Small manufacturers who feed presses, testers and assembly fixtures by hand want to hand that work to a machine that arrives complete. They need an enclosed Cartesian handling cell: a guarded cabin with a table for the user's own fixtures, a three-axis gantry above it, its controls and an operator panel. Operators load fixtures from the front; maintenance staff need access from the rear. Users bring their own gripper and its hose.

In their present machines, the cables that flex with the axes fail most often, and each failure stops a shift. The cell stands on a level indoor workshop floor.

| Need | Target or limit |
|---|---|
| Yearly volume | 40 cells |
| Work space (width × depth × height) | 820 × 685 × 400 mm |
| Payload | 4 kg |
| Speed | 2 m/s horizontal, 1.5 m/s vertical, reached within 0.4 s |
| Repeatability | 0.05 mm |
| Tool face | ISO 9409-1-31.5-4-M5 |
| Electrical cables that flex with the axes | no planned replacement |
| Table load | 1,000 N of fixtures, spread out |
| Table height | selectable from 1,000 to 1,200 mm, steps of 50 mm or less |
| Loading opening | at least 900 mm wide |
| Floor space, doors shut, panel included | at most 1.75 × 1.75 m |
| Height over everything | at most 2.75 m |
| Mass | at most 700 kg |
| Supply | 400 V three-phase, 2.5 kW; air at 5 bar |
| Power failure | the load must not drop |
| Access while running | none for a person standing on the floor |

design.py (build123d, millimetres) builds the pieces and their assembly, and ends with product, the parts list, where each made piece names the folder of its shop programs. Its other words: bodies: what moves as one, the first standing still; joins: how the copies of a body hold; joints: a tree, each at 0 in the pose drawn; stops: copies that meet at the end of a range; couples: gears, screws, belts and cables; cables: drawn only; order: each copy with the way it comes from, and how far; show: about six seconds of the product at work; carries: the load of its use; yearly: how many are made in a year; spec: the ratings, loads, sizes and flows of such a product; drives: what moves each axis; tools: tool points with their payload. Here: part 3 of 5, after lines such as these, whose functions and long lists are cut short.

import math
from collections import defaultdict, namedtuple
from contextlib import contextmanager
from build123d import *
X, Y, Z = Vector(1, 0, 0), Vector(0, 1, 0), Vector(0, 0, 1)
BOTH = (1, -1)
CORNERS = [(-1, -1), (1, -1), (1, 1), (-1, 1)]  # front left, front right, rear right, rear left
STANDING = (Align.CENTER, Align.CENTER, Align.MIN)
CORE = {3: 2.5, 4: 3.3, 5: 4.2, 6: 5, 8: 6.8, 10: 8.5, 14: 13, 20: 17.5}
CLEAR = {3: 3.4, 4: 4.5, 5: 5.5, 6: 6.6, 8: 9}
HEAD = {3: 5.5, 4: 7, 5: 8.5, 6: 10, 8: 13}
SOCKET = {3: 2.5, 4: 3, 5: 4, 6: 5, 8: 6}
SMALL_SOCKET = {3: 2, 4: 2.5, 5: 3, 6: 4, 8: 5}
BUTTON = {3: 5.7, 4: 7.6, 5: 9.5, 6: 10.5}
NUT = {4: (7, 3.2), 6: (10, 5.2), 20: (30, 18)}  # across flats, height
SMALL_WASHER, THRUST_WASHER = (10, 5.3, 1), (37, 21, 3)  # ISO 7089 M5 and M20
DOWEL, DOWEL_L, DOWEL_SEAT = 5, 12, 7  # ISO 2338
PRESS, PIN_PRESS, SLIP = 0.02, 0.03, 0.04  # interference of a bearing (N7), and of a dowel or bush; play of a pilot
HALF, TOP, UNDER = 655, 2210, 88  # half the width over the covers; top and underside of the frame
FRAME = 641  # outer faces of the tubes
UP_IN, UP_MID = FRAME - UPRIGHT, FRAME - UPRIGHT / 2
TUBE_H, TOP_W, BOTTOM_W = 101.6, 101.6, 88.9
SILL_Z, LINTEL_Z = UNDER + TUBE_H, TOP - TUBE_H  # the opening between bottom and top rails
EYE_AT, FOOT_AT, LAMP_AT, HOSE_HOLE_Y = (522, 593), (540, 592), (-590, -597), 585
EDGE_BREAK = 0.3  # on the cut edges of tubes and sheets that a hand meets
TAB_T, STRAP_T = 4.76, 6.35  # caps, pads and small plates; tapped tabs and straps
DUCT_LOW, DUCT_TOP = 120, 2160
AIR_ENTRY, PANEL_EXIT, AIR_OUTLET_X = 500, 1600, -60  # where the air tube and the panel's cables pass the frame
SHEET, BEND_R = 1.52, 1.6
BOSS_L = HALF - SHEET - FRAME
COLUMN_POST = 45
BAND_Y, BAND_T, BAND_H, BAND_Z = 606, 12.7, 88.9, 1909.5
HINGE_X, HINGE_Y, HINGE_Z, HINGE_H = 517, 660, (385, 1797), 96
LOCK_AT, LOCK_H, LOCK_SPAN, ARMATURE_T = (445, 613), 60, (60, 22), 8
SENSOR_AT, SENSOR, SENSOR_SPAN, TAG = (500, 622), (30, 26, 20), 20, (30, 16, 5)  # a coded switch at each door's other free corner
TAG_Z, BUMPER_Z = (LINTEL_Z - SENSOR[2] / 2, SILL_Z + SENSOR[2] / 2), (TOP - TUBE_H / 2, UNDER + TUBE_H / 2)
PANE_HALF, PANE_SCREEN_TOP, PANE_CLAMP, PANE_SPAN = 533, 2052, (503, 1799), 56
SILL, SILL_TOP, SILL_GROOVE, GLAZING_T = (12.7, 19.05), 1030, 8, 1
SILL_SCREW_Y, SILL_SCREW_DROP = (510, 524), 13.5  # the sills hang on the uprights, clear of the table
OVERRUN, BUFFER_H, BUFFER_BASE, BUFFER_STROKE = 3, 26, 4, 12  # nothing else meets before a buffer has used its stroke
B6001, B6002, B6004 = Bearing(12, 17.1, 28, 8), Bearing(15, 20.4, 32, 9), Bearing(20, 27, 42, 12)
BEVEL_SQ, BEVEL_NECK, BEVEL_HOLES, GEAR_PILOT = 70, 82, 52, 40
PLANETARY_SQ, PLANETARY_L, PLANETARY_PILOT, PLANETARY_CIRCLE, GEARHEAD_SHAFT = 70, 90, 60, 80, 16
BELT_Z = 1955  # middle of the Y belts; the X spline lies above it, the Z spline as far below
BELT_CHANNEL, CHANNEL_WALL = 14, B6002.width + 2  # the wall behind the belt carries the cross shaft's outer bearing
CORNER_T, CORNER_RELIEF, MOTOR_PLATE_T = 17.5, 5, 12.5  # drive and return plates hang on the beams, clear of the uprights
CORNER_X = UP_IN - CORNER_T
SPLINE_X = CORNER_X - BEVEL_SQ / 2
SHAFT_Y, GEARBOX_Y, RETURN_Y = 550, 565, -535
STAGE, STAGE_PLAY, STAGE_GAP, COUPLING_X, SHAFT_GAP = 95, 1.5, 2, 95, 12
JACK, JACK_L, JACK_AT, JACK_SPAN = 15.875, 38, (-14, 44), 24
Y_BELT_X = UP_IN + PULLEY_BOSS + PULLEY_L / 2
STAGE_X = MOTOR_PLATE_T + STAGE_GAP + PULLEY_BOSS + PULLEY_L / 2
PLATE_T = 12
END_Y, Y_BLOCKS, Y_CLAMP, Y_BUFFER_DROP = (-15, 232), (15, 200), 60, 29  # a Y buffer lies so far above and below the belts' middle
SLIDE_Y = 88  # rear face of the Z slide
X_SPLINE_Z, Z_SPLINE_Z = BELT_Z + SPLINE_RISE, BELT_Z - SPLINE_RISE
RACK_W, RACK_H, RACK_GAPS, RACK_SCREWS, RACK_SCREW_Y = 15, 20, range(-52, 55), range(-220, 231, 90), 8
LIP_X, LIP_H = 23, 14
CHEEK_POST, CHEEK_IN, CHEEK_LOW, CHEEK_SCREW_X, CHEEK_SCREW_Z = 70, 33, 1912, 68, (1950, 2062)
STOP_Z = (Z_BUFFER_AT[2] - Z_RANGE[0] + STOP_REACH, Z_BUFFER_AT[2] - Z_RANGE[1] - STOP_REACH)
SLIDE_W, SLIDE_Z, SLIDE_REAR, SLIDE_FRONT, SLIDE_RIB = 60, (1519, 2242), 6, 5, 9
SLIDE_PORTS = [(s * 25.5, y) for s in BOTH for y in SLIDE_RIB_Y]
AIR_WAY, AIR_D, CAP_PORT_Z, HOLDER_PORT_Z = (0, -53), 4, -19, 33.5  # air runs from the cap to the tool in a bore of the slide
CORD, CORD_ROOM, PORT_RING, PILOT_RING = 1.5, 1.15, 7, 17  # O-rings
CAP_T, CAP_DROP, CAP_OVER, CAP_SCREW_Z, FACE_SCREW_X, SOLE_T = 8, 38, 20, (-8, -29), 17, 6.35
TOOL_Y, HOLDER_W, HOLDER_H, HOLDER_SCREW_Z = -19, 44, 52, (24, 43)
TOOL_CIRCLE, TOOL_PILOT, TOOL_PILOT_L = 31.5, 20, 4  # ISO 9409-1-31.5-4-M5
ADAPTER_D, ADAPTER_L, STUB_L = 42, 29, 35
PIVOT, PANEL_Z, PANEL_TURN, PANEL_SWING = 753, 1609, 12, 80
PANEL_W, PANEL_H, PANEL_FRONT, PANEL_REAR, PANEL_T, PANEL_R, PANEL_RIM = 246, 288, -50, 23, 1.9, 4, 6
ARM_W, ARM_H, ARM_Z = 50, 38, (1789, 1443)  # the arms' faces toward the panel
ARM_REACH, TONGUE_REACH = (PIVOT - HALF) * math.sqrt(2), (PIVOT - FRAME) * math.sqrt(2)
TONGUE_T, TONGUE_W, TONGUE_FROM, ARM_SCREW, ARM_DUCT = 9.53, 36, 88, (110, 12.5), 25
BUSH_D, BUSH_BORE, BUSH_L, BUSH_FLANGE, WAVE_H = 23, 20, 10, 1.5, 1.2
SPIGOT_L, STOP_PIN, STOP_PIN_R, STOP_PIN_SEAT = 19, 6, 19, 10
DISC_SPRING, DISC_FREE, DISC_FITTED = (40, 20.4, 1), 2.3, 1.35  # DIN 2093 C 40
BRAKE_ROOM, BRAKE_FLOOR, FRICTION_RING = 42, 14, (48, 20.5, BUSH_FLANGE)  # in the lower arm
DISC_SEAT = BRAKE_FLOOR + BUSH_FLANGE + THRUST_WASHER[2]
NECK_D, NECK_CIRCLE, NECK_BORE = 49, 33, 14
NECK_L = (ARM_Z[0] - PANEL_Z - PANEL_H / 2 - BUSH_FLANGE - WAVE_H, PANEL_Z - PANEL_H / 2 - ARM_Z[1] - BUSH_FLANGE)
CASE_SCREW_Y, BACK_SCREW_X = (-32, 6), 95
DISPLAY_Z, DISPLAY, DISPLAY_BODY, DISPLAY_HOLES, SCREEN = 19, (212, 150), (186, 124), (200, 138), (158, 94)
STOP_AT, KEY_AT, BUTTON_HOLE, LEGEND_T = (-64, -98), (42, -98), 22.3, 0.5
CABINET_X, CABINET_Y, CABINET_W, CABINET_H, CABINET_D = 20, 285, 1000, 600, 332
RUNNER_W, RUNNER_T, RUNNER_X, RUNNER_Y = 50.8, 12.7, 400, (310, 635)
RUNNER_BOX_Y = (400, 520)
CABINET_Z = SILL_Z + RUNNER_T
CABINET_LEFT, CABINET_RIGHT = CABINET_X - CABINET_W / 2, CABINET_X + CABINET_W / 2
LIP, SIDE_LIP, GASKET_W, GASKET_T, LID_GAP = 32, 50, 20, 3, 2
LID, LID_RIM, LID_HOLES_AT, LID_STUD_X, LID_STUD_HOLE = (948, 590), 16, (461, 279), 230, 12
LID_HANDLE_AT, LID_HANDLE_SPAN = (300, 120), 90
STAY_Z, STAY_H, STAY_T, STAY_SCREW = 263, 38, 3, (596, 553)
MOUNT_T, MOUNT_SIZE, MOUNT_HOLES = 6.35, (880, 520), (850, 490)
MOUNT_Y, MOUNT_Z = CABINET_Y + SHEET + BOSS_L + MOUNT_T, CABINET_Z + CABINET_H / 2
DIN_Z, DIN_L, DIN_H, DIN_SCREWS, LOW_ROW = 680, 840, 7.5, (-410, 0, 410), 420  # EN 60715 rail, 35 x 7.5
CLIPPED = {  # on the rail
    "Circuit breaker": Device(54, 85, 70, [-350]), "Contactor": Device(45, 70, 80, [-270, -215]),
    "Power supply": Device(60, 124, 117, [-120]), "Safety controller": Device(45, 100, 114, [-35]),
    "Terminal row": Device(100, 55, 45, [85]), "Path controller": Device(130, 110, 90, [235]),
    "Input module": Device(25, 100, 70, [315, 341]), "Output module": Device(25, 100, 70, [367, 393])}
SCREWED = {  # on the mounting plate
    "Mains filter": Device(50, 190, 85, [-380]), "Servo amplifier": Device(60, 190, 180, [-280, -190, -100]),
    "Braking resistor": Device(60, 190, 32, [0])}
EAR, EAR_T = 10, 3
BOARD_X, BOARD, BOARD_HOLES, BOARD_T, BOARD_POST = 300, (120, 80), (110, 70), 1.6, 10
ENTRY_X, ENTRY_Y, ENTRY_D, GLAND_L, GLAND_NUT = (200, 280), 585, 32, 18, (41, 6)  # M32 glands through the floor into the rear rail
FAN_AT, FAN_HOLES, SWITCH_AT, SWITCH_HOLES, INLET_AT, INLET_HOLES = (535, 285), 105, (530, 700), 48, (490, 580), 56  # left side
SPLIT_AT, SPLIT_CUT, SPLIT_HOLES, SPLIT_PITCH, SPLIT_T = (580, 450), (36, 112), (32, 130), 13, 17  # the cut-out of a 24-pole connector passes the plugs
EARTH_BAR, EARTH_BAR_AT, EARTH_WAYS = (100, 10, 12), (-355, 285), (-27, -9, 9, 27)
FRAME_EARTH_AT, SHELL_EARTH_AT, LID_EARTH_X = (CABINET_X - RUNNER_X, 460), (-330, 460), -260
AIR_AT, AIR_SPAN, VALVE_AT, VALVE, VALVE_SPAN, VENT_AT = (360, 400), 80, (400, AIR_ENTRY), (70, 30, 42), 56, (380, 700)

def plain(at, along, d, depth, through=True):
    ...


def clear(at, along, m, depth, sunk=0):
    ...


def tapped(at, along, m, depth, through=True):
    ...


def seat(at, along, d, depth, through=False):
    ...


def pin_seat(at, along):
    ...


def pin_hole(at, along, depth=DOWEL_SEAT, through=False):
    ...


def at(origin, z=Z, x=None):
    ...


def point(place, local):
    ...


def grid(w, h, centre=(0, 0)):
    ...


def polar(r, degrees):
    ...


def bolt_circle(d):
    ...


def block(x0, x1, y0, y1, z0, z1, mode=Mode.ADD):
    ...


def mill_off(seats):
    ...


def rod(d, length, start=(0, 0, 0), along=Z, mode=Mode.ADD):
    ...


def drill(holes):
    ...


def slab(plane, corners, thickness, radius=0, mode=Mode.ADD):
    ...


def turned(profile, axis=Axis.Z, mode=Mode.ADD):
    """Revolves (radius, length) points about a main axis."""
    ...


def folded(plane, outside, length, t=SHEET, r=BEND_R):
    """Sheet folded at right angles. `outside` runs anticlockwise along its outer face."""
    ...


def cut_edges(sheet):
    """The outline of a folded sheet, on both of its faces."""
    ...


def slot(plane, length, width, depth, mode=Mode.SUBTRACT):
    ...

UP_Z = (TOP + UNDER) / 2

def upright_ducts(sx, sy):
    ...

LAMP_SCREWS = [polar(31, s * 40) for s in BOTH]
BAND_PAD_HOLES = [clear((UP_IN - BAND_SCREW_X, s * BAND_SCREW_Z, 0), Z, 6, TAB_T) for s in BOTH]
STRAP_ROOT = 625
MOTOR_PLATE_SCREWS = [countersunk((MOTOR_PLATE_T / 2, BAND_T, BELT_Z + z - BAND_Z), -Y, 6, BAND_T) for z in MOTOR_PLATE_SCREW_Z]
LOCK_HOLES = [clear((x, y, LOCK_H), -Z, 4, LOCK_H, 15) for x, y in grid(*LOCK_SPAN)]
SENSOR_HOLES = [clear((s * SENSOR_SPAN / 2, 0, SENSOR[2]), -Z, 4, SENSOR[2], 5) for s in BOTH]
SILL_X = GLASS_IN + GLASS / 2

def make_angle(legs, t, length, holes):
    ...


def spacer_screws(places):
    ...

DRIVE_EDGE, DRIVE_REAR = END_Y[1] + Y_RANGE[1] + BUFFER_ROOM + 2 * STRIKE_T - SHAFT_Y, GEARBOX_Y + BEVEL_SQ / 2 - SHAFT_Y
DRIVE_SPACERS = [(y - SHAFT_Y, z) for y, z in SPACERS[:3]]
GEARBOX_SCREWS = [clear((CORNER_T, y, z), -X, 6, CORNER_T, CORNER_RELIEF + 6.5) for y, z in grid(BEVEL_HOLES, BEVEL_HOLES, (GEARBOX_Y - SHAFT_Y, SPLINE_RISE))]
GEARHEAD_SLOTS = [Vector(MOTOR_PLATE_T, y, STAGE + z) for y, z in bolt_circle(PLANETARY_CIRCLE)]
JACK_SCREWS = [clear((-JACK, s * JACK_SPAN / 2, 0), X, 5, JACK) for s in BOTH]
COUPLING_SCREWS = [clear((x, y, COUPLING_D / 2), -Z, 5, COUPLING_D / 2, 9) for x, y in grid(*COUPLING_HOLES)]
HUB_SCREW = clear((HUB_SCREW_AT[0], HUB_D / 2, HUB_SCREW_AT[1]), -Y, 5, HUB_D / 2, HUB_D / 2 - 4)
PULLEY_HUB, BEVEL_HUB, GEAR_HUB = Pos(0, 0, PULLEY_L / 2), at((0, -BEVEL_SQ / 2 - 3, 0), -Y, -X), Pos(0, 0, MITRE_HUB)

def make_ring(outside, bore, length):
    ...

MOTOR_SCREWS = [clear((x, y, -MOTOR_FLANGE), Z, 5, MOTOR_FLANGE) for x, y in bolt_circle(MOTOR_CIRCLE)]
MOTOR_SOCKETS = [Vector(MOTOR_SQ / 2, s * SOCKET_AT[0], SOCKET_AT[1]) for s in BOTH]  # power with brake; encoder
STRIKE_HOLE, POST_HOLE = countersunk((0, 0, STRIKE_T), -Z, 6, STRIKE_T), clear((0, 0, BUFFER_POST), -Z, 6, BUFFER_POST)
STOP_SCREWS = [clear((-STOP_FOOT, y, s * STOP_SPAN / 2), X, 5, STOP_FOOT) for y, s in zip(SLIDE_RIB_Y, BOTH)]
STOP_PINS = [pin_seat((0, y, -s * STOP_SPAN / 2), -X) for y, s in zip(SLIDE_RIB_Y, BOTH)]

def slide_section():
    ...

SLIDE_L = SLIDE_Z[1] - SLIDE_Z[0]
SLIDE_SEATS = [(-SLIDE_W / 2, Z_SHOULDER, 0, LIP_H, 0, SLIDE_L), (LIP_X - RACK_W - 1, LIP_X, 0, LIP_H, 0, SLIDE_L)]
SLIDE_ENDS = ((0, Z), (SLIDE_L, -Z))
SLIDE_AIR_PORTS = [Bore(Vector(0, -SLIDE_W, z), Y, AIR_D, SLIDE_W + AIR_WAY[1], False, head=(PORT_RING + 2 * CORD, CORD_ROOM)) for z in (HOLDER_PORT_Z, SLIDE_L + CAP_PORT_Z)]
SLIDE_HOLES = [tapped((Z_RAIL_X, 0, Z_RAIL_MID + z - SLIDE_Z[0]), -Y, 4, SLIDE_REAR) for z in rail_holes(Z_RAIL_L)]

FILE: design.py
SLIDE_HOLES += [tapped((SLIDE_W / 2, RACK_SCREW_Y, Z_SPLINE_Z + z - SLIDE_Z[0]), -X, 5, SLIDE_W / 2 - LIP_X) for z in RACK_SCREWS]
SLIDE_HOLES += [tapped((s * FACE_SCREW_X, -SLIDE_W, z), Y, 4, SLIDE_FRONT) for s in BOTH for z in (*HOLDER_SCREW_Z, *(SLIDE_L + z for z in CAP_SCREW_Z))]
SLIDE_HOLES += [pin_hole((s * FACE_SCREW_X, -SLIDE_W, HOLDER_PORT_Z), Y, SLIDE_FRONT + 1, True) for s in BOTH]
SLIDE_HOLES += [tapped((-SLIDE_W / 2, hole.at.Y, z + hole.at.Z - SLIDE_Z[0]), X, 5, SLIDE_RIB) for z in STOP_Z for hole in STOP_SCREWS]
SLIDE_HOLES += [pin_hole((-SLIDE_W / 2, hole.at.Y, z + hole.at.Z - SLIDE_Z[0]), X, SLIDE_RIB, True) for z in STOP_Z for hole in STOP_PINS]
SLIDE_HOLES += [tapped((x, y, z), along, 5, 12, False) for z, along in SLIDE_ENDS for x, y in SLIDE_PORTS]
SLIDE_HOLES += SLIDE_AIR_PORTS + [tapped((*AIR_WAY, z), along, 6, 10, False) for z, along in SLIDE_ENDS]


def make_slide():
    with BuildPart() as slide:
        extrude(slide_section(), amount=SLIDE_L, dir=Z)
        mill_off(SLIDE_SEATS)
        drill(SLIDE_HOLES)
    return slide.part


CAP_PORT = tapped((0, -SLIDE_W - CAP_T, CAP_PORT_Z), Y, 5, CAP_T)
CAP_TOP_SCREWS = [clear((x, y, CAP_T), -Z, 5, CAP_T) for x, y in SLIDE_PORTS]
CAP_FRONT_SCREWS = [clear((s * FACE_SCREW_X, -SLIDE_W - CAP_T, z), Y, 4, CAP_T, 3) for s in BOTH for z in CAP_SCREW_Z]
SOLE_HOLES = [clear((x, y, 0), Z, 5, SOLE_T) for x, y in SLIDE_PORTS]
CAP_W = SLIDE_W + 4


def make_slide_cap():
    front = -SLIDE_W - CAP_T
    with BuildPart() as cap:
        slab(Plane.XY.offset(-CAP_DROP), grid(CAP_W, CAP_OVER - front, (0, (CAP_OVER + front) / 2)), CAP_DROP + CAP_T, 3)
        block(-CAP_W, CAP_W, -SLIDE_W, CAP_OVER, -CAP_DROP, 0, Mode.SUBTRACT)
        drill([*CAP_TOP_SCREWS, *CAP_FRONT_SCREWS, CAP_PORT])
    return cap.part


def make_slide_sole():
    with BuildPart() as sole:
        slab(Plane.XY, [(-CAP_W / 2, -SLIDE_W), (CAP_W / 2, -SLIDE_W), (CAP_W / 2, 14), (-CAP_W / 2, 14)], SOLE_T, 3)
        drill(SOLE_HOLES)
    return sole.part


HOLDER_REACH = SLIDE_Y - SLIDE_W - TOOL_Y
HOLDER_SCREWS = [clear((s * FACE_SCREW_X, -HOLDER_W / 2, z), Y, 4, HOLDER_REACH + HOLDER_W / 2, 40) for s in BOTH for z in HOLDER_SCREW_Z]
HOLDER_PINS = [pin_seat((s * FACE_SCREW_X, HOLDER_REACH, HOLDER_PORT_Z), -Y) for s in BOTH]
TOOL_PIN = pin_seat((0, TOOL_CIRCLE / 2, 0), Z)
HOLDER_AIR = [plain((0, 0, 0), Z, CORE[10], HOLDER_H), tapped((0, 0, HOLDER_H), -Z, 10, 11, False), plain((0, HOLDER_REACH, HOLDER_PORT_Z), -Y, 6, HOLDER_REACH - 2, False)]
HOLDER_HOLES = [seat((0, 0, 0), Z, TOOL_PILOT, TOOL_PILOT_L + CORD_ROOM), TOOL_PIN, *HOLDER_PINS, *HOLDER_AIR, *HOLDER_SCREWS,
                *(tapped((x, y, 0), Z, 5, 12, False) for x, y in bolt_circle(TOOL_CIRCLE))]


def make_tool_holder():
    """Its underside is the tool face, ISO 9409-1-31.5-4-M5."""
    h = HOLDER_W / 2
    with BuildPart() as holder:
        slab(Plane.XY, [(-h, -h), (h, -h), (h, HOLDER_REACH), (-h, HOLDER_REACH)], HOLDER_H, 1)
        drill(HOLDER_HOLES)
    return holder.part


ADAPTER_SCREWS = [clear((x, y, -ADAPTER_L), Z, 5, ADAPTER_L, 8) for x, y in bolt_circle(TOOL_CIRCLE)]
ADAPTER_HOLES = [*ADAPTER_SCREWS, plain((0, TOOL_CIRCLE / 2, 0), -Z, DOWEL + 0.1, DOWEL_SEAT, False), plain((0, 0, TOOL_PILOT_L), -Z, AIR_D, 10)]
ADAPTER_THREAD = tapped((0, 0, -ADAPTER_L), Z, 10, 19, False)
ADAPTER_NOSE = [(ADAPTER_D / 2, 0), ((TOOL_PILOT - SLIP) / 2, 0), ((TOOL_PILOT - SLIP) / 2, TOOL_PILOT_L - 0.5), (TOOL_PILOT / 2 - 0.5, TOOL_PILOT_L)]


def make_tool_adapter():
    with BuildPart() as adapter:
        turned([(0, -ADAPTER_L), (ADAPTER_D / 2, -ADAPTER_L), *ADAPTER_NOSE, (0, TOOL_PILOT_L)])
        drill([*ADAPTER_HOLES, ADAPTER_THREAD])
    return adapter.part


STUB_POINT = [(1, -STUB_L), (6, 8 - STUB_L), (6, -8), (14.5, -8), (15, -7.5)]
STUB_STUD = [(15, 0), (5, 0), (5, 15), (4, 16)]
STUB_RELIEF = (3.9, 3.15)
STUB_HOLE = plain((0, STUB_STUD[0][0], -4), -Y, 4, 5, False)  # for a pin spanner


def make_tool_stub():
    """It blanks the air way until a gripper or a suction cup takes its place."""
    with BuildPart() as stub:
        turned([(0, -STUB_L), *STUB_POINT, *STUB_STUD, (0, 16)])
        turned([(STUB_RELIEF[0], 0), (6, 0), (6, STUB_RELIEF[1]), STUB_RELIEF], mode=Mode.SUBTRACT)
        drill([STUB_HOLE])
    return stub.part


def make_push_in_fitting(m, stud, across_flats):
    """For a 6 mm air tube."""
    with BuildPart() as fitting:
        turned([(0, -stud), (m / 2, -stud), (m / 2, 0), (5, 0), (5, 12), (4, 12), (4, 14), (5.5, 14), (5.5, 15), (0, 15)])
        slab(Plane.XY, hexagon(across_flats), 5)
        Hole(1.3)
        rod(6, 12, (0, 0, 3), Z, Mode.SUBTRACT)
    return fitting.part


# ---------------------------------------------------------------- operator panel and lamp

ARM_BOLTS = [clear((ARM_SCREW[0], s * ARM_SCREW[1], ARM_H), -Z, 5, ARM_H - TONGUE_T, 6) for s in BOTH]
ARM_HOLES = ([plain((0, 0, 0), Z, BUSH_D - 2, ARM_DUCT + 7.5, False), seat((0, 0, 0), Z, BUSH_D - PIN_PRESS, BUSH_L + 1), *ARM_BOLTS],
             [plain((0, 0, 0), Z, BUSH_D - 2, BRAKE_FLOOR), plain((0, 0, ARM_H), -Z, BRAKE_ROOM, ARM_H - BRAKE_FLOOR, False),
              seat((0, 0, BRAKE_FLOOR), -Z, BUSH_D - PIN_PRESS, BUSH_L + 1), *ARM_BOLTS])
ARM_END_HOLE = (plain((ARM_REACH + 7, 0, ARM_DUCT), -X, 14, ARM_REACH, False), plain((-ARM_W / 2, 0, 22), X, 14, 7))  # for the cables; to see the spring
STOP_SLOT = (STOP_PIN + 1, 5)  # width, depth
STOP_ARC = PANEL_SWING - math.degrees(0.5 / STOP_PIN_R)


def make_panel_arm(lower):
    """About the swivel, on the face toward the panel; x points at the post. The upper one has the stops, the lower one the brake."""
    w, corner = ARM_W / 2, ARM_REACH - 0.4
    with BuildPart() as arm:
        slab(Plane.XY, [(0, -w), (corner + w - 1.5, -w), (corner + w - 1.5, 1.5 - w), (corner, 0), (corner + w - 1.5, w - 1.5), (corner + w - 1.5, w), (0, w)], ARM_H)
        rod(ARM_W, ARM_H)
        rod(10, ARM_H, (corner + 5, 0, 0), Z, Mode.SUBTRACT)  # relief for the post's corner
        block(corner + 5, corner + 15, -5, 5, 0, ARM_H, Mode.SUBTRACT)
        slab(Plane.XY, grid(120, TONGUE_W + 0.4, (TONGUE_FROM + 59, 0)), TONGUE_T, 5, Mode.SUBTRACT)
        if not lower:
            with BuildSketch():  # the stop pin's track
                SlotArc(CenterArc((0, 0), STOP_PIN_R, -STOP_ARC, 2 * STOP_ARC, mode=Mode.PRIVATE), STOP_SLOT[0])
            extrude(amount=STOP_SLOT[1], dir=Z, mode=Mode.SUBTRACT)
        drill([*ARM_HOLES[lower], ARM_END_HOLE[lower]])
    return arm.part


SWIVEL_R, SWIVEL_END = (BUSH_BORE - SLIP) / 2, (NECK_L[0] + SPIGOT_L, NECK_L[1] + FRICTION_RING[2] + DISC_SEAT + DISC_FITTED)
SWIVEL_PILOT = [(SWIVEL_R - 0.5, -4), (SWIVEL_R, -3.5), (SWIVEL_R, 0), (NECK_D / 2, 0)]
SPRING_CAP_HOLES = [clear((s * 5, 0, TAB_T), -Z, 5, TAB_T) for s in BOTH]


def swivel_holes(lower):
    holes = [tapped((x, y, 0), Z, 4, 10, False) for x, y in bolt_circle(NECK_CIRCLE)]
    if lower:
        return holes + [tapped((hole.at.X, 0, SWIVEL_END[1]), -Z, 5, 14, False) for hole in SPRING_CAP_HOLES]
    return holes + [seat((0, STOP_PIN_R, NECK_L[0]), -Z, STOP_PIN - PIN_PRESS, STOP_PIN_SEAT)]


def swivel_spigot(lower):
    return [(NECK_D / 2, NECK_L[lower]), (SWIVEL_R, NECK_L[lower]), (SWIVEL_R, SWIVEL_END[lower] - 0.5), (SWIVEL_R - 0.5, SWIVEL_END[lower])]


def make_swivel(lower):
    bore = 0 if lower else NECK_BORE / 2
    with BuildPart() as swivel:
        turned([(bore, -4), *SWIVEL_PILOT, *swivel_spigot(lower), (bore, SWIVEL_END[lower])])
        drill(swivel_holes(lower))
    return swivel.part


def make_swivel_bush():
    with BuildPart() as bush:
        rod(BUSH_D, BUSH_L)
        rod(30, BUSH_FLANGE, along=-Z)
        Hole(BUSH_BORE / 2 + 0.02)
    return bush.part


def make_disc_spring():
    """Squeezed from DISC_FREE, it draws the swivel onto the friction ring with 1000 N: 9 N m, three times a push on the stop button."""
    (outside, bore, t), height = DISC_SPRING, DISC_FITTED + 0.3
    with BuildPart() as spring:
        turned([(bore / 2, 0), (outside / 2, height - t), (outside / 2, height), (bore / 2, t)])
    return spring.part


def make_spring_cap():
    with BuildPart() as cap:
        rod(BRAKE_ROOM - 1, TAB_T)
        drill(SPRING_CAP_HOLES)
    return cap.part


def make_wave_washer():
    return make_ring(28, 20.5, WAVE_H)


CASE_H, PANEL_END_TOP = PANEL_H - 2 * PANEL_RIM, PLATE_T / 2 + PANEL_RIM
PANEL_END_Z = (CASE_H - PLATE_T) / 2
CASE_SCREWS = [clear((a * PANEL_W / 2, y, b * PANEL_END_Z), X * -a, 4, PANEL_T) for a, b in CORNERS for y in CASE_SCREW_Y]
BACK_SCREWS = [clear((x, PANEL_REAR + PANEL_T, z), -Y, 4, PANEL_T) for x, z in grid(2 * BACK_SCREW_X, 2 * PANEL_END_Z)]
DISPLAY_SCREWS = [clear((x, PANEL_FRONT + PANEL_T, z), -Y, 3, PANEL_T) for x, z in grid(*DISPLAY_HOLES, (0, DISPLAY_Z))]


def make_panel_case():
    w = PANEL_W / 2
    with BuildPart() as case:
        folded(Plane.XY.offset(-CASE_H / 2), [(-w, PANEL_REAR), (-w, PANEL_FRONT), (w, PANEL_FRONT), (w, PANEL_REAR)], CASE_H, PANEL_T, PANEL_R)
        slab(Plane.XZ.offset(-PANEL_FRONT - PANEL_T), grid(DISPLAY_BODY[0] + 1, DISPLAY_BODY[1] + 1, (0, DISPLAY_Z)), PANEL_T, 1, Mode.SUBTRACT)
        drill([*CASE_SCREWS, *DISPLAY_SCREWS, *(plain((x, PANEL_FRONT, z), Y, BUTTON_HOLE, PANEL_T) for x, z in (STOP_AT, KEY_AT))])
    return case.part


def make_panel_back():
    with BuildPart() as back:
        slab(Plane.XZ.offset(-PANEL_REAR - PANEL_T), grid(PANEL_W, CASE_H), PANEL_T, 2)
        drill(BACK_SCREWS)
    return back.part


SWIVEL_SCREWS = [clear((x, y, -PLATE_T / 2), Z, 4, PLATE_T + PANEL_RIM) for x, y in bolt_circle(NECK_CIRCLE)]
PANEL_END_HOLES = [seat((0, 0, PANEL_END_TOP), -Z, BUSH_BORE, PLATE_T + PANEL_RIM, True), *SWIVEL_SCREWS]
PANEL_END_HOLES += [tapped((s * (PANEL_W / 2 - PANEL_T), y, 0), X * -s, 4, 10, False) for s in BOTH for y in CASE_SCREW_Y]
PANEL_END_HOLES += [tapped((s * BACK_SCREW_X, PANEL_REAR, 0), -Y, 4, 10, False) for s in BOTH]


def make_panel_end():
    w = PANEL_W / 2 - PANEL_T
    with BuildPart() as end:
        block(-w, w, PANEL_FRONT + PANEL_T, PANEL_REAR, -PLATE_T / 2, PLATE_T / 2)
        fillet(end.edges().filter_by(Axis.Z).group_by(Axis.Y)[0], PANEL_R + 0.5)
        rear = PANEL_REAR + PANEL_T
        slab(Plane.XY.offset(PLATE_T / 2), grid(PANEL_W, rear - PANEL_FRONT, (0, (rear + PANEL_FRONT) / 2)), PANEL_RIM, PANEL_R + PANEL_T)
        fillet(end.edges().group_by(Axis.Z)[-1], PANEL_R)
        drill(PANEL_END_HOLES)
    return end.part


DISPLAY_THREADS = [tapped((x, y, 0), Z, 3, 5) for x, y in grid(*DISPLAY_HOLES)]


def make_touch_panel():
    with BuildPart() as panel:
        slab(Plane.XY, grid(*DISPLAY), 6, 3)
        slab(Plane.XY.offset(-58), grid(*DISPLAY_BODY), 58, 2)
        slab(Plane.XY.offset(4), grid(*SCREEN), 2, mode=Mode.SUBTRACT)
        drill(DISPLAY_THREADS)
    return panel.part


def make_touch_screen():
    with BuildPart() as screen:
        slab(Plane.XY.offset(4), grid(*SCREEN), 1.5)
    return screen.part


def make_button_body():
    """Collar and M22 barrel of a 22 mm panel device."""
    with BuildPart() as body:
        turned([(0, -16), (11, -16), (11, 0), (15, 0), (15, 8.5), (13.5, 10), (9.1, 10), (9.1, 2), (0, 2)])
    return body.part


def make_button_nut():
    with BuildPart() as nut:
        rod(29, 6)
        Hole(11)
        with PolarLocations(14.7, 12):
            Hole(1.3)
    return nut.part


def make_contact_block():
    with BuildPart() as contacts:
        block(-15, 15, -15, 15, -22, -12)
        rod(22, 4, (0, 0, -16), Z, Mode.SUBTRACT)
        for s in BOTH:
            block(s * 0.2, s * 10, -19, 19, -47, -22)
    return contacts.part


def make_stop_head():
    with BuildPart() as head:
        turned([(0, 7), (9, 7), (9, 18), (15, 18), (15, 34), (0, 34)])
        fillet(head.edges().group_by(Axis.Z)[-1], 8)
    return head.part


def make_stop_legend():
    return make_ring(42, BUTTON_HOLE, LEGEND_T)


def make_switch_key():
    with BuildPart() as key:
        rod(18, 9, (0, 0, 2))
        block(-1, 1, -4, 4, 11, 24)
        slab(Plane.YZ.offset(-1), grid(24, 20, (0, 32)), 2, 7)
        rod(5, 2, (-1, 0, 37), X, Mode.SUBTRACT)
    return key.part


def make_label_holder():
    with BuildPart() as holder:
        slab(Plane.XY, grid(30, 54, (0, 12)), LEGEND_T, 3)
        block(-14, 14, 18, 38, LEGEND_T, 2)
        Hole(BUTTON_HOLE / 2)
    return holder.part


LAMP_HOLES = [clear((x, y, 3), -Z, 4, 3) for x, y in LAMP_SCREWS]


def make_lamp_column():
    with BuildPart() as column:
        turned([(0, 0), (36, 0), (36, 3), (24, 3), (24, 225), (22, 225), (22, 6), (0, 6)])
        drill(LAMP_HOLES)
    return column.part


def make_lamp_lens():
    with BuildPart() as lens:
        turned([(0, 225), (24, 225), (24, 280), (0, 280)])
        fillet(lens.edges().group_by(Axis.Z)[-1], 4)
    return lens.part


# ---------------------------------------------------------------- control cabinet

RUNNER_HOLES = [tapped((0, y - RUNNER_Y[0], RUNNER_T), -Z, 8, RUNNER_T) for y in RUNNER_BOX_Y]


def make_cabinet_bearer():
    with BuildPart() as runner:
        block(-RUNNER_W / 2, RUNNER_W / 2, 0, RUNNER_Y[1] - RUNNER_Y[0], 0, RUNNER_T)
        drill(RUNNER_HOLES)
    return runner.part


FLOOR_SCREWS = [clear((s * RUNNER_X, y - CABINET_Y, SHEET), -Z, 8, SHEET) for s in BOTH for y in RUNNER_BOX_Y]
LID_SCREWS = [(a * LID_HOLES_AT[0], CABINET_H / 2 + b * LID_HOLES_AT[1]) for a in (-1, 0, 1) for b in (-1, 0, 1) if a or b]
LID_STUDS = [(s * LID_STUD_X, CABINET_H / 2 + LID_HOLES_AT[1]) for s in BOTH]
CLINCH_D = 6.4
CLINCH_HOLES = [plain((x, CABINET_D - SHEET, z), Y, CLINCH_D, SHEET) for x, z in LID_SCREWS if z != CABINET_H / 2]


def make_cabinet_shell(deburred=True):
    """Roof, back and floor, about the middle of the lower edge that faces the cell."""
    d, h = CABINET_D, CABINET_H
    with BuildPart() as shell:
        folded(Plane.YZ.offset(-CABINET_W / 2), [(d, h - LIP), (d, h), (0, h), (0, 0), (d, 0), (d, LIP)], CABINET_W)
        if deburred:
            chamfer(cut_edges(shell), EDGE_BREAK)
        drill([*FLOOR_SCREWS, *CLINCH_HOLES, *(plain((x - CABINET_X, ENTRY_Y - CABINET_Y, 0), Z, ENTRY_D + 0.3, SHEET) for x in ENTRY_X)])
        drill([plain(Vector(FRAME_EARTH_AT) - (CABINET_X, CABINET_Y), Z, 20, SHEET)])  # the frame's earth boss stands through the floor, on a bearer that shuts this hole
    return shell.part


def pair(span, centre=(0, 0)):
    return [(centre[0] + s * span / 2, centre[1]) for s in BOTH]


def make_cabinet_side(left):
    """Its lip completes the frame that the lid seals on. The right one lies head down."""
    def on(y, z):
        return y - CABINET_Y, z - CABINET_Z if left else CABINET_Z + CABINET_H - z, 0

    d, h = CABINET_D, CABINET_H
    with BuildPart() as side:
        block(SHEET, d - BEND_R - SHEET, SHEET, h - SHEET, 0, SHEET)
        fillet(side.edges().filter_by(Axis.Z).group_by(Axis.X)[0], 2)
        folded(Plane.XZ.offset(LIP - h), [(d - 20, 0), (d, 0), (d, SIDE_LIP)], h - 2 * LIP)
        drill([plain((d, h / 2, CABINET_W / 2 - LID_HOLES_AT[0]), -X, CLINCH_D, SHEET)])
        if left:
            with BuildSketch():  # behind the filters: air in at the fan, air out above
                with Locations(on(*FAN_AT), on(*VENT_AT)):
                    with GridLocations(46, 9, 2, 10):
                        SlotOverall(42, 5)
            extrude(amount=SHEET, mode=Mode.SUBTRACT)
            slab(Plane.XY, grid(*SPLIT_CUT, on(*SPLIT_AT)), SHEET, 3, Mode.SUBTRACT)
            screws = [*grid(FAN_HOLES, FAN_HOLES, FAN_AT), *grid(FAN_HOLES, FAN_HOLES, VENT_AT), *grid(SWITCH_HOLES, SWITCH_HOLES, SWITCH_AT),
                      *grid(INLET_HOLES, INLET_HOLES, INLET_AT), *grid(*SPLIT_HOLES, SPLIT_AT), *pair(AIR_SPAN, AIR_AT), *pair(VALVE_SPAN, VALVE_AT)]
            drill([clear(on(*p), Z, 4, SHEET) for p in screws] + [plain(on(*p), Z, size, SHEET) for p, size in ((SWITCH_AT, 44), (INLET_AT, 50))])
        else:
            drill([clear(on(STAY_SCREW[1], STAY_Z), Z, 6, SHEET)])
    return side.part


LID_HOLES = [clear((x, SHEET, z), -Y, 5, SHEET) for x, z in LID_SCREWS]
LID_HANDLES = [(s * LID_HANDLE_AT[0], CABINET_H / 2 + LID_HANDLE_AT[1]) for s in BOTH]


def make_cabinet_lid():
    """A rim all round stiffens it. With its screws out it drops behind the heads of two studs, and stays until it is lifted."""
    (w, h), bend = LID, BEND_R + SHEET
    with BuildPart() as lid:
        for along, span, length in ((X, w, h - 2 * bend), (Z, h, w - 2 * bend)):
            plane = Plane((0, 0, CABINET_H / 2), x_dir=along, z_dir=along.cross(Y)).offset(-length / 2)
            folded(plane, [(-span / 2, LID_RIM), (-span / 2, 0), (span / 2, 0), (span / 2, LID_RIM)], length)
        drill(LID_HOLES + [plain((x, 0, z), Y, LID_STUD_HOLE, SHEET) for x, z in LID_STUDS])
        drill([clear((x, 0, z), Y, 4, SHEET) for handle in LID_HANDLES for x, z in pair(LID_HANDLE_SPAN, handle)])
    return lid.part

def make_lid_gasket():
    """As thick as it is before the lid squeezes it."""
    opening, face = (CABINET_W - 2 * SIDE_LIP, CABINET_H - 2 * LIP), Plane.XZ.offset(-GASKET_T)
    with BuildPart() as gasket:
        slab(face, grid(opening[0] + 2 * GASKET_W, LID[1] - 8, (0, CABINET_H / 2)), GASKET_T)
        slab(face, grid(*opening, (0, CABINET_H / 2)), GASKET_T, mode=Mode.SUBTRACT)
        drill([plain((x, 0, z), Y, 8, GASKET_T) for x, z in LID_SCREWS + LID_STUDS])
    return gasket.part


def make_hanger_stud():
    with BuildPart() as stud:
        turned([(0, 0), (3.75, 0), (3.75, 1), (3, 1), (3, 8), (5.5, 8), (5.5, 9.5), (4, 11), (0, 11)])
    return stud.part


LID_HANDLE_THREADS = [tapped((x, y, 0), Z, 4, 9, False) for x, y in pair(LID_HANDLE_SPAN)]


def make_lid_handle():
    with BuildPart() as handle:
        slab(Plane.XY.offset(3), grid(124, 56, (0, -22)), 8, 12)
        slab(Plane.XY.offset(3), grid(108, 40, (0, -22)), 8, 4, Mode.SUBTRACT)
        slab(Plane.XY, grid(104, 22), 13, 3)
        drill(LID_HANDLE_THREADS)
    return handle.part


STAY = (38.1, 88.9)
STAY_HOLES = [clear((0, STAY_T, STAY_SCREW[0] - CABINET_RIGHT), -Y, 6, STAY_T), clear((0, UP_IN - STAY_SCREW[1], STAY_T), -Z, 6, STAY_T)]


def make_cabinet_stay():
    """Steadies the cabinet against the rear right upright."""
    return make_angle(STAY, STAY_T, STAY_H, STAY_HOLES)


def ear_holes(device):
    return [clear((0, EAR_T, s * (device.h / 2 + EAR)), -Y, 5, EAR_T) for s in BOTH]


EARTH_BAR_HOLES = [clear((s * 43, EARTH_BAR[1], 0), -Y, 5, EARTH_BAR[1]) for s in BOTH]
MOUNT_SCREWS = [clear((x, 0, z), -Y, 6, MOUNT_T) for x, z in grid(*MOUNT_HOLES)]
MOUNT_THREADS = [tapped((x - CABINET_X, 0, z - MOUNT_Z), -Y, m, MOUNT_T) for x, z, m in (
    *((x, LOW_ROW + hole.at.Z, 5) for device in SCREWED.values() for x in device.places for hole in ear_holes(device)),
    *((CABINET_X + x, DIN_Z, 5) for x in DIN_SCREWS), *((x, z, 3) for x, z in grid(*BOARD_HOLES, (BOARD_X, LOW_ROW))),
    *((EARTH_BAR_AT[0] + hole.at.X, EARTH_BAR_AT[1], 5) for hole in EARTH_BAR_HOLES))]


def make_mounting_plate():
    with BuildPart() as plate:
        slab(Plane.XZ, grid(*MOUNT_SIZE), MOUNT_T, 5)
        drill(MOUNT_SCREWS + MOUNT_THREADS)
    return plate.part


DIN_HOLES = [clear((x, 1, 0), -Y, 5, 1) for x in DIN_SCREWS]


def make_din_rail():
    half = [(0, 13.5), (DIN_H - 1, 13.5), (DIN_H - 1, 17.5), (DIN_H, 17.5), (DIN_H, 12.5), (1, 12.5)]
    with BuildPart() as rail:
        slab(Plane.YZ.offset(-DIN_L / 2), half + [(y, -z) for y, z in half[::-1]], DIN_L)
        drill(DIN_HOLES)
    return rail.part


def make_clipped_device(name):
    w, h, deep, _ = CLIPPED[name]
    with BuildPart() as device:
        block(-w / 2, w / 2, 2, 0.75 * deep, -h / 2, h / 2)
        block(-w / 2, w / 2, 2, deep, -h / 4, h / 4)
        block(-w, w, 0, DIN_H, -17, 17, Mode.SUBTRACT)
        block(-w, w, DIN_H - 1, DIN_H, -17.5, 17.5, Mode.SUBTRACT)  # the catches grip the rail's lips
        with Locations(at((0, 0.75 * deep, 0), Y)):  # terminal screws
            with GridLocations(12, 0.75 * h, int(w // 12), 2):
                Hole(2.5, 4)
    return device.part


def make_screwed_device(name):
    w, h, deep, _ = SCREWED[name]
    with BuildPart() as device:
        block(-w / 2, w / 2, 0, deep, -h / 2, h / 2)
        block(-w / 2, w / 2, 0, EAR_T, -h / 2 - 2 * EAR, h / 2 + 2 * EAR)
        for y in range(8, deep // 2 + 8, 8):  # cooling ribs
            block(w / 2 - 8, w / 2, y, y + 4, -h / 2, h / 2, Mode.SUBTRACT)
        drill(ear_holes(SCREWED[name]))
    return device.part


def make_output_board():
    """Switches three valve coils, two door locks and the lamp."""
    with BuildPart() as board:
        Box(*BOARD, BOARD_T, align=STANDING)
        with GridLocations(*BOARD_HOLES, 2, 2):
            Hole(1.6)
    return board.part


def wall_threads(pitch):
    return [tapped((x, y, 0), Z, 4, 10) for x, y in grid(pitch, pitch)]


def make_fan():
    with BuildPart() as fan:
        slab(Plane.XY, grid(120, 120), 38, 5)
        Hole(58)
        rod(54, 34)
        with PolarLocations(42, 4):  # struts
            Box(36, 4, 4, align=STANDING)
        with Locations((0, 0, 20)):
            with PolarLocations(39, 5):  # blades
                Box(31, 30, 1.5, rotation=(40, 0, 0))
        drill(wall_threads(FAN_HOLES))
    return fan.part


FILTER_HOLES = [clear((x, y, 16), -Z, 4, 16, 14) for x, y in grid(FAN_HOLES, FAN_HOLES)]


def make_air_filter():
    with BuildPart() as grille:
        slab(Plane.XY, grid(128, 128), 16, 4)
        block(-48, 48, -48, 48, 0, 13, Mode.SUBTRACT)
        with GridLocations(0, 9, 1, 10):
            Box(92, 5, 32, mode=Mode.SUBTRACT)
        drill(FILTER_HOLES)
    return grille.part


def make_main_switch():
    with BuildPart() as switch:
        slab(Plane.XY, grid(64, 64), 12, 4)
        rod(42, 55, along=-Z)
        drill(wall_threads(SWITCH_HOLES))
    return switch.part


def make_main_switch_knob():
    with BuildPart() as knob:
        rod(44, 8, (0, 0, 12))
        slab(Plane.XY.offset(20), grid(12, 52), 16, 4)
    return knob.part


def make_mains_inlet():
    with BuildPart() as inlet:
        slab(Plane.XY, grid(70, 70), 12, 4)
        turned([(0, -25), (24, -25), (24, 0), (31, 0), (31, 50), (28, 50), (28, 14), (0, 14)])
        for k in range(5):
            rod(5, 30, (*polar(16, 72 * k), 14))
        drill(wall_threads(INLET_HOLES))
    return inlet.part


AIR_THREADS, VALVE_THREADS = ([tapped((x, y, 0), Z, 4, 10) for x, y in pair(span)] for span in (AIR_SPAN, VALVE_SPAN))
AIR_OUT, DUMP_COIL = Vector(-65, 0, 22), Vector(-40, 40, 32)


def make_air_unit():
    """Inlet nipple, filter, regulator, non-return valve, and a valve that feeds the line while its coil is off. Its knob vents the line by hand."""
    with BuildPart() as unit:
        slab(Plane.XY, grid(100, 42), 42, 3)
        rod(36, 95, (25, 0, AIR_OUT.Z), -Y)
        rod(30, 62, (25, 0, AIR_OUT.Z), Y)
        block(DUMP_COIL.X, -10, 0, 55, 8, 40)
        rod(16, 12, (DUMP_COIL.X + 15, 0, 42))  # the knob
        rod(12, 137, AIR_OUT, X)
        drill(AIR_THREADS)
    return unit.part


VALVE_PORTS = [Vector(x, y, VALVE[2] + 8) for x, y in pair(30)]


def make_gripper_valve():
    with BuildPart() as valve:
        slab(Plane.XY, grid(*VALVE[:2]), VALVE[2], 2)
        for port in VALVE_PORTS:
            rod(12, 8, port, -Z)
        drill(VALVE_THREADS)
    return valve.part


SPLIT_THREADS, SPLIT_WAYS = [tapped((x, y, 0), Z, 4, 10) for x, y in grid(*SPLIT_HOLES)], [(k - 3.5) * SPLIT_PITCH for k in range(8)]


def make_cable_entry():
    with BuildPart() as entry:
        slab(Plane.XY, grid(58, 147), SPLIT_T, 5)
        drill(SPLIT_THREADS + [plain((0, y, 0), Z, d, SPLIT_T) for y, d in zip(SPLIT_WAYS, (8, 6, 8, 6, 6, 8, 4, 4))])
    return entry.part


def make_cable_gland():
    with BuildPart() as gland:
        turned([(0, -GLAND_L), (ENTRY_D / 2, -GLAND_L), (ENTRY_D / 2, GLAND_NUT[1]), (18, GLAND_NUT[1]), (18, 20), (13, 26), (0, 26)])
        slab(Plane.XY, hexagon(GLAND_NUT[0]), GLAND_NUT[1])
        Hole(10)
    return gland.part


def make_gland_nut():
    with BuildPart() as nut:
        slab(Plane.XY, hexagon(GLAND_NUT[0]), GLAND_NUT[1])
        Hole(ENTRY_D / 2)
    return nut.part


def make_grommet(hole, wall):
    r = hole / 2
    with BuildPart() as grommet:
        turned([(r - 2, -2), (r, -2), (r + 1.2, -0.5), (r + 1.2, 0), (r, 0), (r, wall), (r + 2, wall), (r + 2, wall + 2), (r - 2, wall + 2)])
    return grommet.part


def make_earth_bar():
    length, deep, high = EARTH_BAR
    with BuildPart() as bar:
        block(-length / 2, length / 2, 0, deep, -high / 2, high / 2)
        for x in EARTH_WAYS:  # clamping screws
            rod(6, 4, (x, deep / 2, high / 2))
        drill(EARTH_BAR_HOLES)
    return bar.part


def make_earth_lug():
    with BuildPart() as lug:
        slot(Plane((-5, 0, 0)), 22, 12, 1, Mode.ADD)
        rod(5, 10, (-10, 0, 2.6), -X)
        Hole(3.2)
    return lug.part


# ---------------------------------------------------------------- standard parts


def hexagon(across_flats):
    return [polar(across_flats / math.sqrt(3), 30 + 60 * k) for k in range(6)]


def make_screw(standard, m, length):
    r, lead = m / 2, min(0.12 * m, 0.6)
    if standard == "ISO4762":
        head, socket = [(r, 0), (HEAD[m] / 2, 0), (HEAD[m] / 2, 0.9 * m), (0.45 * HEAD[m], m), (0, m)], SOCKET[m]
    elif standard == "ISO7380":
        head, socket = [(r, 0), (BUTTON[m] / 2, 0), (BUTTON[m] / 2, 0.08 * m), (0.4 * BUTTON[m], 0.33 * m), (0.2 * BUTTON[m] + 0.3, 0.55 * m), (0, 0.55 * m)], SMALL_SOCKET[m]
    elif standard == "ISO10642":
        head, socket = [(r, -0.62 * m), (1.12 * m, 0), (0, 0)], SMALL_SOCKET[m]
    else:
        head, socket = [(r, 0), (0, 0)], r
    with BuildPart() as screw:
        turned([(0, -length), (r - lead, -length), (r, lead - length), *head])
        slab(Plane.XY.offset(head[-1][1] - 0.45 * m), hexagon(socket), m, mode=Mode.SUBTRACT)
    return screw.part


def make_nut(m):
    with BuildPart() as nut:
        slab(Plane.XY, [(y, x) for x, y in hexagon(NUT[m][0])], NUT[m][1])
        Hole(m / 2)
    return nut.part


STANDOFF = {3: (5.5, BOARD_POST), 4: (7, CHEEK_POST), 5: (8, COLUMN_POST)}  # across flats, length


def make_standoff(m):
    across, length = STANDOFF[m]
    with BuildPart() as post:
        slab(Plane.XY, hexagon(across), length)
        rod(m, 8, along=-Z)
        rod(m, 9, (0, 0, length), -Z, Mode.SUBTRACT)
    return post.part


def make_weld_boss():
    return make_ring(16, 6, BOSS_L)


def make_clinch_nut():
    with BuildPart() as nut:
        turned([(2.5, -0.9), (3.2, -0.9), (3.2, 0), (4.35, 0), (4.35, 2), (2.5, 2)])
    return nut.part


def make_dowel(d, length):
    with BuildPart() as dowel:
        rod(d, length)
        chamfer(dowel.edges().filter_by(GeomType.CIRCLE), d / 10)
    return dowel.part


def make_o_ring(bore):
    with BuildPart() as ring:
        Torus((bore + CORD) / 2, CORD / 2)
    return ring.part


def make_circlip():
    with BuildPart() as clip:
        rod(15.6, 1)
        block(5, 9, -4, 4, 0, 1)
        Hole(5.75)
        block(0, 10, -0.6, 0.6, 0, 1, Mode.SUBTRACT)
        with Locations((7.3, 2.2), (7.3, -2.2)):
            Hole(0.85)
    return clip.part


# ---------------------------------------------------------------- where the copies sit, in the order of assembly

PLACES, BODIES, JOINS, SCREWS = defaultdict(list), defaultdict(list), [], {}
HEADS = {"Cap": "ISO4762", "Button": "ISO7380", "Countersunk": "ISO10642", "Set": "ISO4026"}
HERE, TURNED = Location(), Rot(0, 0, 180)  # the rear door and the left pane are their fellows, turned round
FLIPPED = Pos(0, 0, BELT_Z) * Rot(0, 180, 0) * Pos(0, 0, -BELT_Z)  # the left drive is the right one, turned over


def heading(place, way):
    return [round(v, 6) for v in point(place, Vector(way).normalized()) - place.position]


def join(kind, copies, others):
    JOINS.extend([copy, other, kind] for copy in copies for other in others)


class Bench:
    """The steps that build the cell, or a group that is built aside. Ways are in the axes of the piece that is put."""

    def __init__(self, body="frame"):
        self.steps, self.body, self.onward = [], body, []

    @contextmanager
    def through(self, *moves):
        """What is put meanwhile lies inside the frame, and leaves it by these further moves."""
        self.onward = list(moves)
        yield
        self.onward = []

    def add(self, name, place, body=None):
        PLACES[name].append(place)
        copy = f"{name}-{len(PLACES[name])}"
        BODIES[body or self.body].append(copy)
        return copy

    def put(self, copies, place, way, travel, **how):
        if self.onward:
            how = {"path": [[v * travel for v in heading(place, way)], *self.onward]}
        elif way is not None:
            how = {"from": heading(place, way), "travel": travel}
        self.steps.append({"put": copies, **how})
        return copies

    def fit(self, name, place, way=None, travel=40, body=None, **how):
        return self.put([self.add(name, place, body)], place, way, travel, **how)

    def unit(self, parts, place, way=None, travel=40):
        """A bought unit; `parts` gives the body of each of its pieces."""
        return self.put([self.add(name, place, body) for name, body in parts.items()], place, way, travel)

    def mount(self, name, group, place=HERE, way=None, travel=40, **how):
        self.steps.append({"group": name, "steps": group.steps})
        self.put([f"@{name}"], place, way, travel, **how)

    def screws(self, head, m, length, places, body=None, sunk=0):
        name = f"{head} screw M{m}x{length}"
        SCREWS[name] = HEADS[head], m, length
        return self.put([self.add(name, place, body) for place in places], places[0], Z, length + sunk + 1)

    def fasten(self, head, length, place, holes, body=None):
        """A screw in each of the clearance holes of the piece at `place`."""
        m = next(m for m, d in CLEAR.items() if d == holes[0].d)
        sunk = holes[0].head[1] if holes[0].head else 0
        for along in dict.fromkeys(tuple(hole.along) for hole in holes):
            seats = [at(hole.at + hole.along * sunk, -hole.along) for hole in holes if tuple(hole.along) == along]
            self.screws(head, m, length, [place * under_head for under_head in seats], body, sunk)

    def bolt_on(self, name, place, way, head, length, holes, travel=40, body=None):
        copies = self.fit(name, place, way, travel, body)
        self.fasten(head, length, place, holes, body)
        return copies

    def bearing(self, size, place, housing, inner):
        rings = self.unit({f"Inner ring {size}": inner, f"Outer ring {size}": None}, place, -Z, 30)
        join("press", rings[1:], housing)

    def dowels(self, owner, place, seats):
        for hole in seats:
            join("press", self.fit(f"Dowel {DOWEL}x{DOWEL_L}", place * at(hole.at + hole.along * hole.depth, -hole.along), Z, DOWEL_L + 5), owner)

    def close_hub(self, hub, shaft, place, body):
        self.fasten("Cap", 16, place, [HUB_SCREW], body)
        join("clamp", hub, shaft)

    def strike_pad(self, face):
        self.bolt_on("Strike pad", face, Z, "Countersunk", 16, [STRIKE_HOLE])

    def buffer(self, face, length, body=None):
        self.fit("Buffer", face, Z, body=body)
        self.screws("Cap", 6, length, [face * Pos(0, 0, BUFFER_BASE)], body, BUFFER_H)


def mouth(hole):
    return at(hole.at, -hole.along)


FRAME_EARTH = at((*FRAME_EARTH_AT, CABINET_Z), Z, Y)


def arm_place(k):
    return at((PIVOT, -PIVOT, ARM_Z[k]), Z * BOTH[k], Y - X)


def weld_frame(cell):
    levels = {"bottom": (BOTTOM_W, UNDER + TUBE_H / 2), "top": (TOP_W, TOP - TUBE_H / 2)}
    posts, rails, sides = {}, {}, {}

    def cross_rail(level, sy, way):
        width, z = levels[level]
        rails[level, sy] = cell.fit(f"{'Rear' if sy > 0 else 'Front'} {level} rail", Pos(0, sy * (FRAME - width / 2), z), way, 120)

    def upright(sx, sy, way):
        name = f"{'Rear' if sy > 0 else 'Front'} {'right' if sx > 0 else 'left'} upright"
        posts[sx, sy] = cell.fit(name, Pos(sx * UP_MID, sy * UP_MID, UP_Z), way)

    cross_rail("bottom", -1, None)
    for s in BOTH:
        upright(s, -1, X * s)
    cross_rail("top", -1, Z)
    for s in BOTH:
        for level, (width, z) in levels.items():
            sides[level, s] = cell.fit(f"Side {level} rail", at((s * (FRAME - width / 2), 0, z), Z, Y * s), X * s)
        upright(s, 1, Y)
    for level in levels:
        cross_rail(level, 1, Y)
    for k, (sx, sy) in enumerate(CORNERS):
        post = posts[sx, sy]
        for level, (x, y), z, inward in (("bottom", FOOT_AT, UNDER, Z), ("top", EYE_AT, TOP, -Z)):
            join("weld", rails[level, sy] + sides[level, sx], post)
            join("weld", rails[level, sy], sides[level, sx])
            join("weld", cell.fit("Threaded sleeve", at((sx * x, sy * y, z), inward), -Z, 110), rails[level, sy])
        for z in (UNDER, TOP - TAB_T):
            join("weld", cell.fit("Corner cap", Pos(sx * FRAME, sy * FRAME, z) * Rot(0, 0, 180 + 90 * k), X + Y), post)
        join("weld", cell.fit("Band pad", at((sx * UP_IN, sy * (BAND_Y + BAND_T + TAB_T), BAND_Z), Y * -sy, X * -sx), X), post)
        join("weld", cell.fit("Pane tab", at((sx * (FRAME - STRAP_T), sy * UP_IN, PANE_CLAMP[1]), X * sx, Y * -sy), X), post)
        join("weld", cell.fit("Sill tab", at((sx * (SILL_X - SILL[0] / 2 - STRAP_T), sy * UP_IN, SILL_TOP - SILL_SCREW_DROP), X * sx, Y * -sy), X), post)
        for z in HINGE_Z if sx == sy else ():
            join("weld", cell.fit("Hinge strap", at((sx * STRAP_ROOT, sy * FRAME, z), Y * sy, X * -sx), Z), post)
    for k in range(2):
        join("weld", cell.fit("Arm tongue", arm_place(k), -X), posts[1, -1])
    runners = [cell.fit("Cabinet bearer", Pos(CABINET_X + s * RUNNER_X, RUNNER_Y[0], SILL_Z), Z)[0] for s in BOTH]
    join("weld", runners, rails["bottom", 1])
    join("weld", cell.fit("Weld boss", FRAME_EARTH, Z), runners[1:])
    for sx, sy in CORNERS:
        for hole in upright_ducts(sx, sy):  # those between the tubes go in through the upright's open ends
            post, hidden = Pos(sx * UP_MID, sy * UP_MID, UP_Z), abs(hole.at.Z) > LINTEL_Z - UP_Z
            with cell.through(*[Z * math.copysign(TUBE_H, hole.at.Z)] * hidden):
                cell.fit("Frame grommet", post * (at(hole.at, hole.along) if hidden else at(hole.at + hole.along * hole.depth, -hole.along)), Z, 12)
        foot = Pos(sx * FOOT_AT[0], sy * FOOT_AT[1])
        cell.unit({"Foot disc": None, "Foot stem": None}, foot, -Z, 160)
        cell.fit("Nut M20", foot * Pos(0, 0, SILL_Z), Z, 60)
    for s, z in ((-1, SILL_Z), (1, LINTEL_Z)):
        with cell.through(Y * s * 150):
            cell.bolt_on("Door lock", at((-s * LOCK_AT[0], s * LOCK_AT[1], z), Z * -s), Z, "Cap", 50, LOCK_HOLES)
        with cell.through(Y * -s * 150):
            cell.bolt_on("Door switch", at((s * SENSOR_AT[0], -s * SENSOR_AT[1], z), Z * -s), Z, "Cap", 20, SENSOR_HOLES)
    for s, level, z in zip((-1, 1), ("top", "bottom"), BUMPER_Z):
        join("glue", cell.fit("Door bumper", at((-s * SENSOR_AT[0], s * FRAME, z), Y * s), Z), rails[level, s])
    cell.fit("Air outlet", at((AIR_OUTLET_X, TOP_W - FRAME, DUCT_TOP), Y), Z)


def from_front(side):
    return X * -side * 100, Y * -3 * HALF


def fit_band(cell, name, turn, pads):
    with cell.through(point(turn, Y * 150)):
        cell.fit(name, turn * Pos(0, BAND_Y, BAND_Z), -Z, 300)
    for pad in pads:
        cell.fasten("Cap", 16, pad, BAND_PAD_HOLES)


def fit_motor(bench, axis, place, sockets, leads):
    """`place` has the shaft along z and its key along x; the sockets face `sockets`, and their leads leave along `leads`."""
    stator = place * at((0, 0, 0), Z, sockets)
    bench.put([bench.add("Motor stator", stator), bench.add("Motor rotor", place, f"{axis} rotor")], place, -Z, 40)
    bench.fasten("Cap", 20, stator, MOTOR_SCREWS)
    for socket in MOTOR_SOCKETS:
        bench.fit("Motor plug", stator * at(socket, X, leads), Z, 10)


def fit_spacers(bench, plate, spacers):
    for y, z in spacers:
        bench.fit("Plate spacer", plate * at((CORNER_T, y, z), X), Z)


def fit_stage(drive, middle):
    """The left part of the cross shaft, with the Y motor and its belt."""
    drive.bearing(6002, middle * at((MOTOR_PLATE_T, 0, 0), -X), drive.fit("Motor plate", middle), "cross shaft")
    jack, gearhead = middle * Pos(0, *JACK_AT), middle * at((0, 0, STAGE), X, Z)
    drive.bolt_on("Jack block", jack, -X, "Cap", 25, JACK_SCREWS)
    shaft = drive.fit("Cross shaft", middle, -X, COUPLING_X, "cross shaft")
    carrier = drive.unit({"Planetary case": None, "Planetary sun": "Y rotor", "Planetary carrier": "Y gearhead"}, gearhead, -Z, 70)[2:]
    drive.screws("Cap", 6, 30, [jack * at((-JACK / 2, 0, STAGE - PLANETARY_SQ / 2 - JACK_AT[1] - 30), -Z)])
    for face in (middle * at(p, X) for p in GEARHEAD_SLOTS):
        drive.fit("Small washer M5", face, Z, 10)
        drive.screws("Cap", 5, 20, [face * Pos(0, 0, SMALL_WASHER[2])])
    for name, z, body, on in (("Stage pulley", 0, "cross shaft", shaft), ("Gearhead pulley", STAGE, "Y gearhead", carrier)):
        place = middle * at((STAGE_X, 0, z), X, Z)
        drive.close_hub(drive.fit(name, place, Z, COUPLING_X, body), on, place * PULLEY_HUB, body)
    drive.fit("Stage belt", middle * at((STAGE_X, 0, 0), X, Z), in_place="threaded")  # slipped over the shaft's end together with the upper pulley
    fit_motor(drive, "Y", gearhead * Pos(0, 0, -PLANETARY_L), -X, Z)
    return shaft


def fit_rear_drive(cell):
    halves, middle = {-1: Bench(), 1: Bench()}, Pos(0, SHAFT_Y, BELT_Z)
    shafts = fit_stage(halves[-1], middle) + halves[1].fit("Shaft extension", middle, body="cross shaft")
    for axis, side, s, sockets, leads in (("X", HERE, 1, -Y, -Z), ("Z", FLIPPED, -1, -X, -Z)):
        corner, plate, gearbox = Bench(), side * Pos(CORNER_X, SHAFT_Y, BELT_Z), side * Pos(SPLINE_X, GEARBOX_Y, X_SPLINE_Z)
        corner.bearing(6002, plate * at((CORNER_T, 0, 0), -X), corner.fit("Drive plate", plate), "cross shaft")
        corner.unit({"Bevel case": None, "Bevel pinion": f"{axis} rotor", "Bevel wheel": f"{axis} spline"}, gearbox, -X)
        corner.fasten("Cap", 16, plate, GEARBOX_SCREWS)
        fit_motor(corner, axis, gearbox * at((-BEVEL_NECK, 0, 0), X, Y), sockets, leads)
        fit_spacers(corner, plate, DRIVE_SPACERS)
        for rise in BOTH:
            corner.strike_pad(plate * at((PLATE_T / 2, DRIVE_EDGE, rise * Y_BUFFER_DROP), -Y))
        half, pulley = halves[s], middle * at((s * Y_BELT_X, 0, 0), X * s, Z)
        half.mount(f"{axis} drive", corner, side, X, 60)
        half.fit("Key 5x25", middle * Pos(s * Y_BELT_X, 0, B6002.bore / 2 - 3), Z, 6, "cross shaft")
        half.fit("Shaft pulley", pulley, Z, body="cross shaft")
        half.screws("Set", 5, 8, [pulley * at((B6002.bore / 2 + 2 + 8, 0, 0), X)], "cross shaft")
        out_of_beam = [X * s * (2 - SHAFT_GAP), (Y + Z) * -12, X * -s * (BELT_CHANNEL + 1)]  # out of the bearing, past the other half's end, out of the channel
        cell.mount(f"{'right' if s > 0 else 'left'} rear drive", half, path=[*out_of_beam, [0, 0, -400], [0, -400, 0], [2 * s * HALF, 0, 0]])
        with cell.through(*from_front(s)):
            cell.fasten("Cap", 50, plate, spacer_screws(DRIVE_SPACERS))
    cell.fasten("Countersunk", 25, PLACES["Rear band"][0], MOTOR_PLATE_SCREWS)
    coupling = middle * at((COUPLING_X, 0, 0), -Y)
    with cell.through(Z * -400, Y * 3 * HALF):
        base = cell.fit("Coupling base", coupling * Rot(180, 0, 0), Z, 20, "cross shaft")
        join("clamp", base + cell.bolt_on("Coupling cap", coupling, Z, "Cap", 16, COUPLING_SCREWS, body="cross shaft"), shafts)
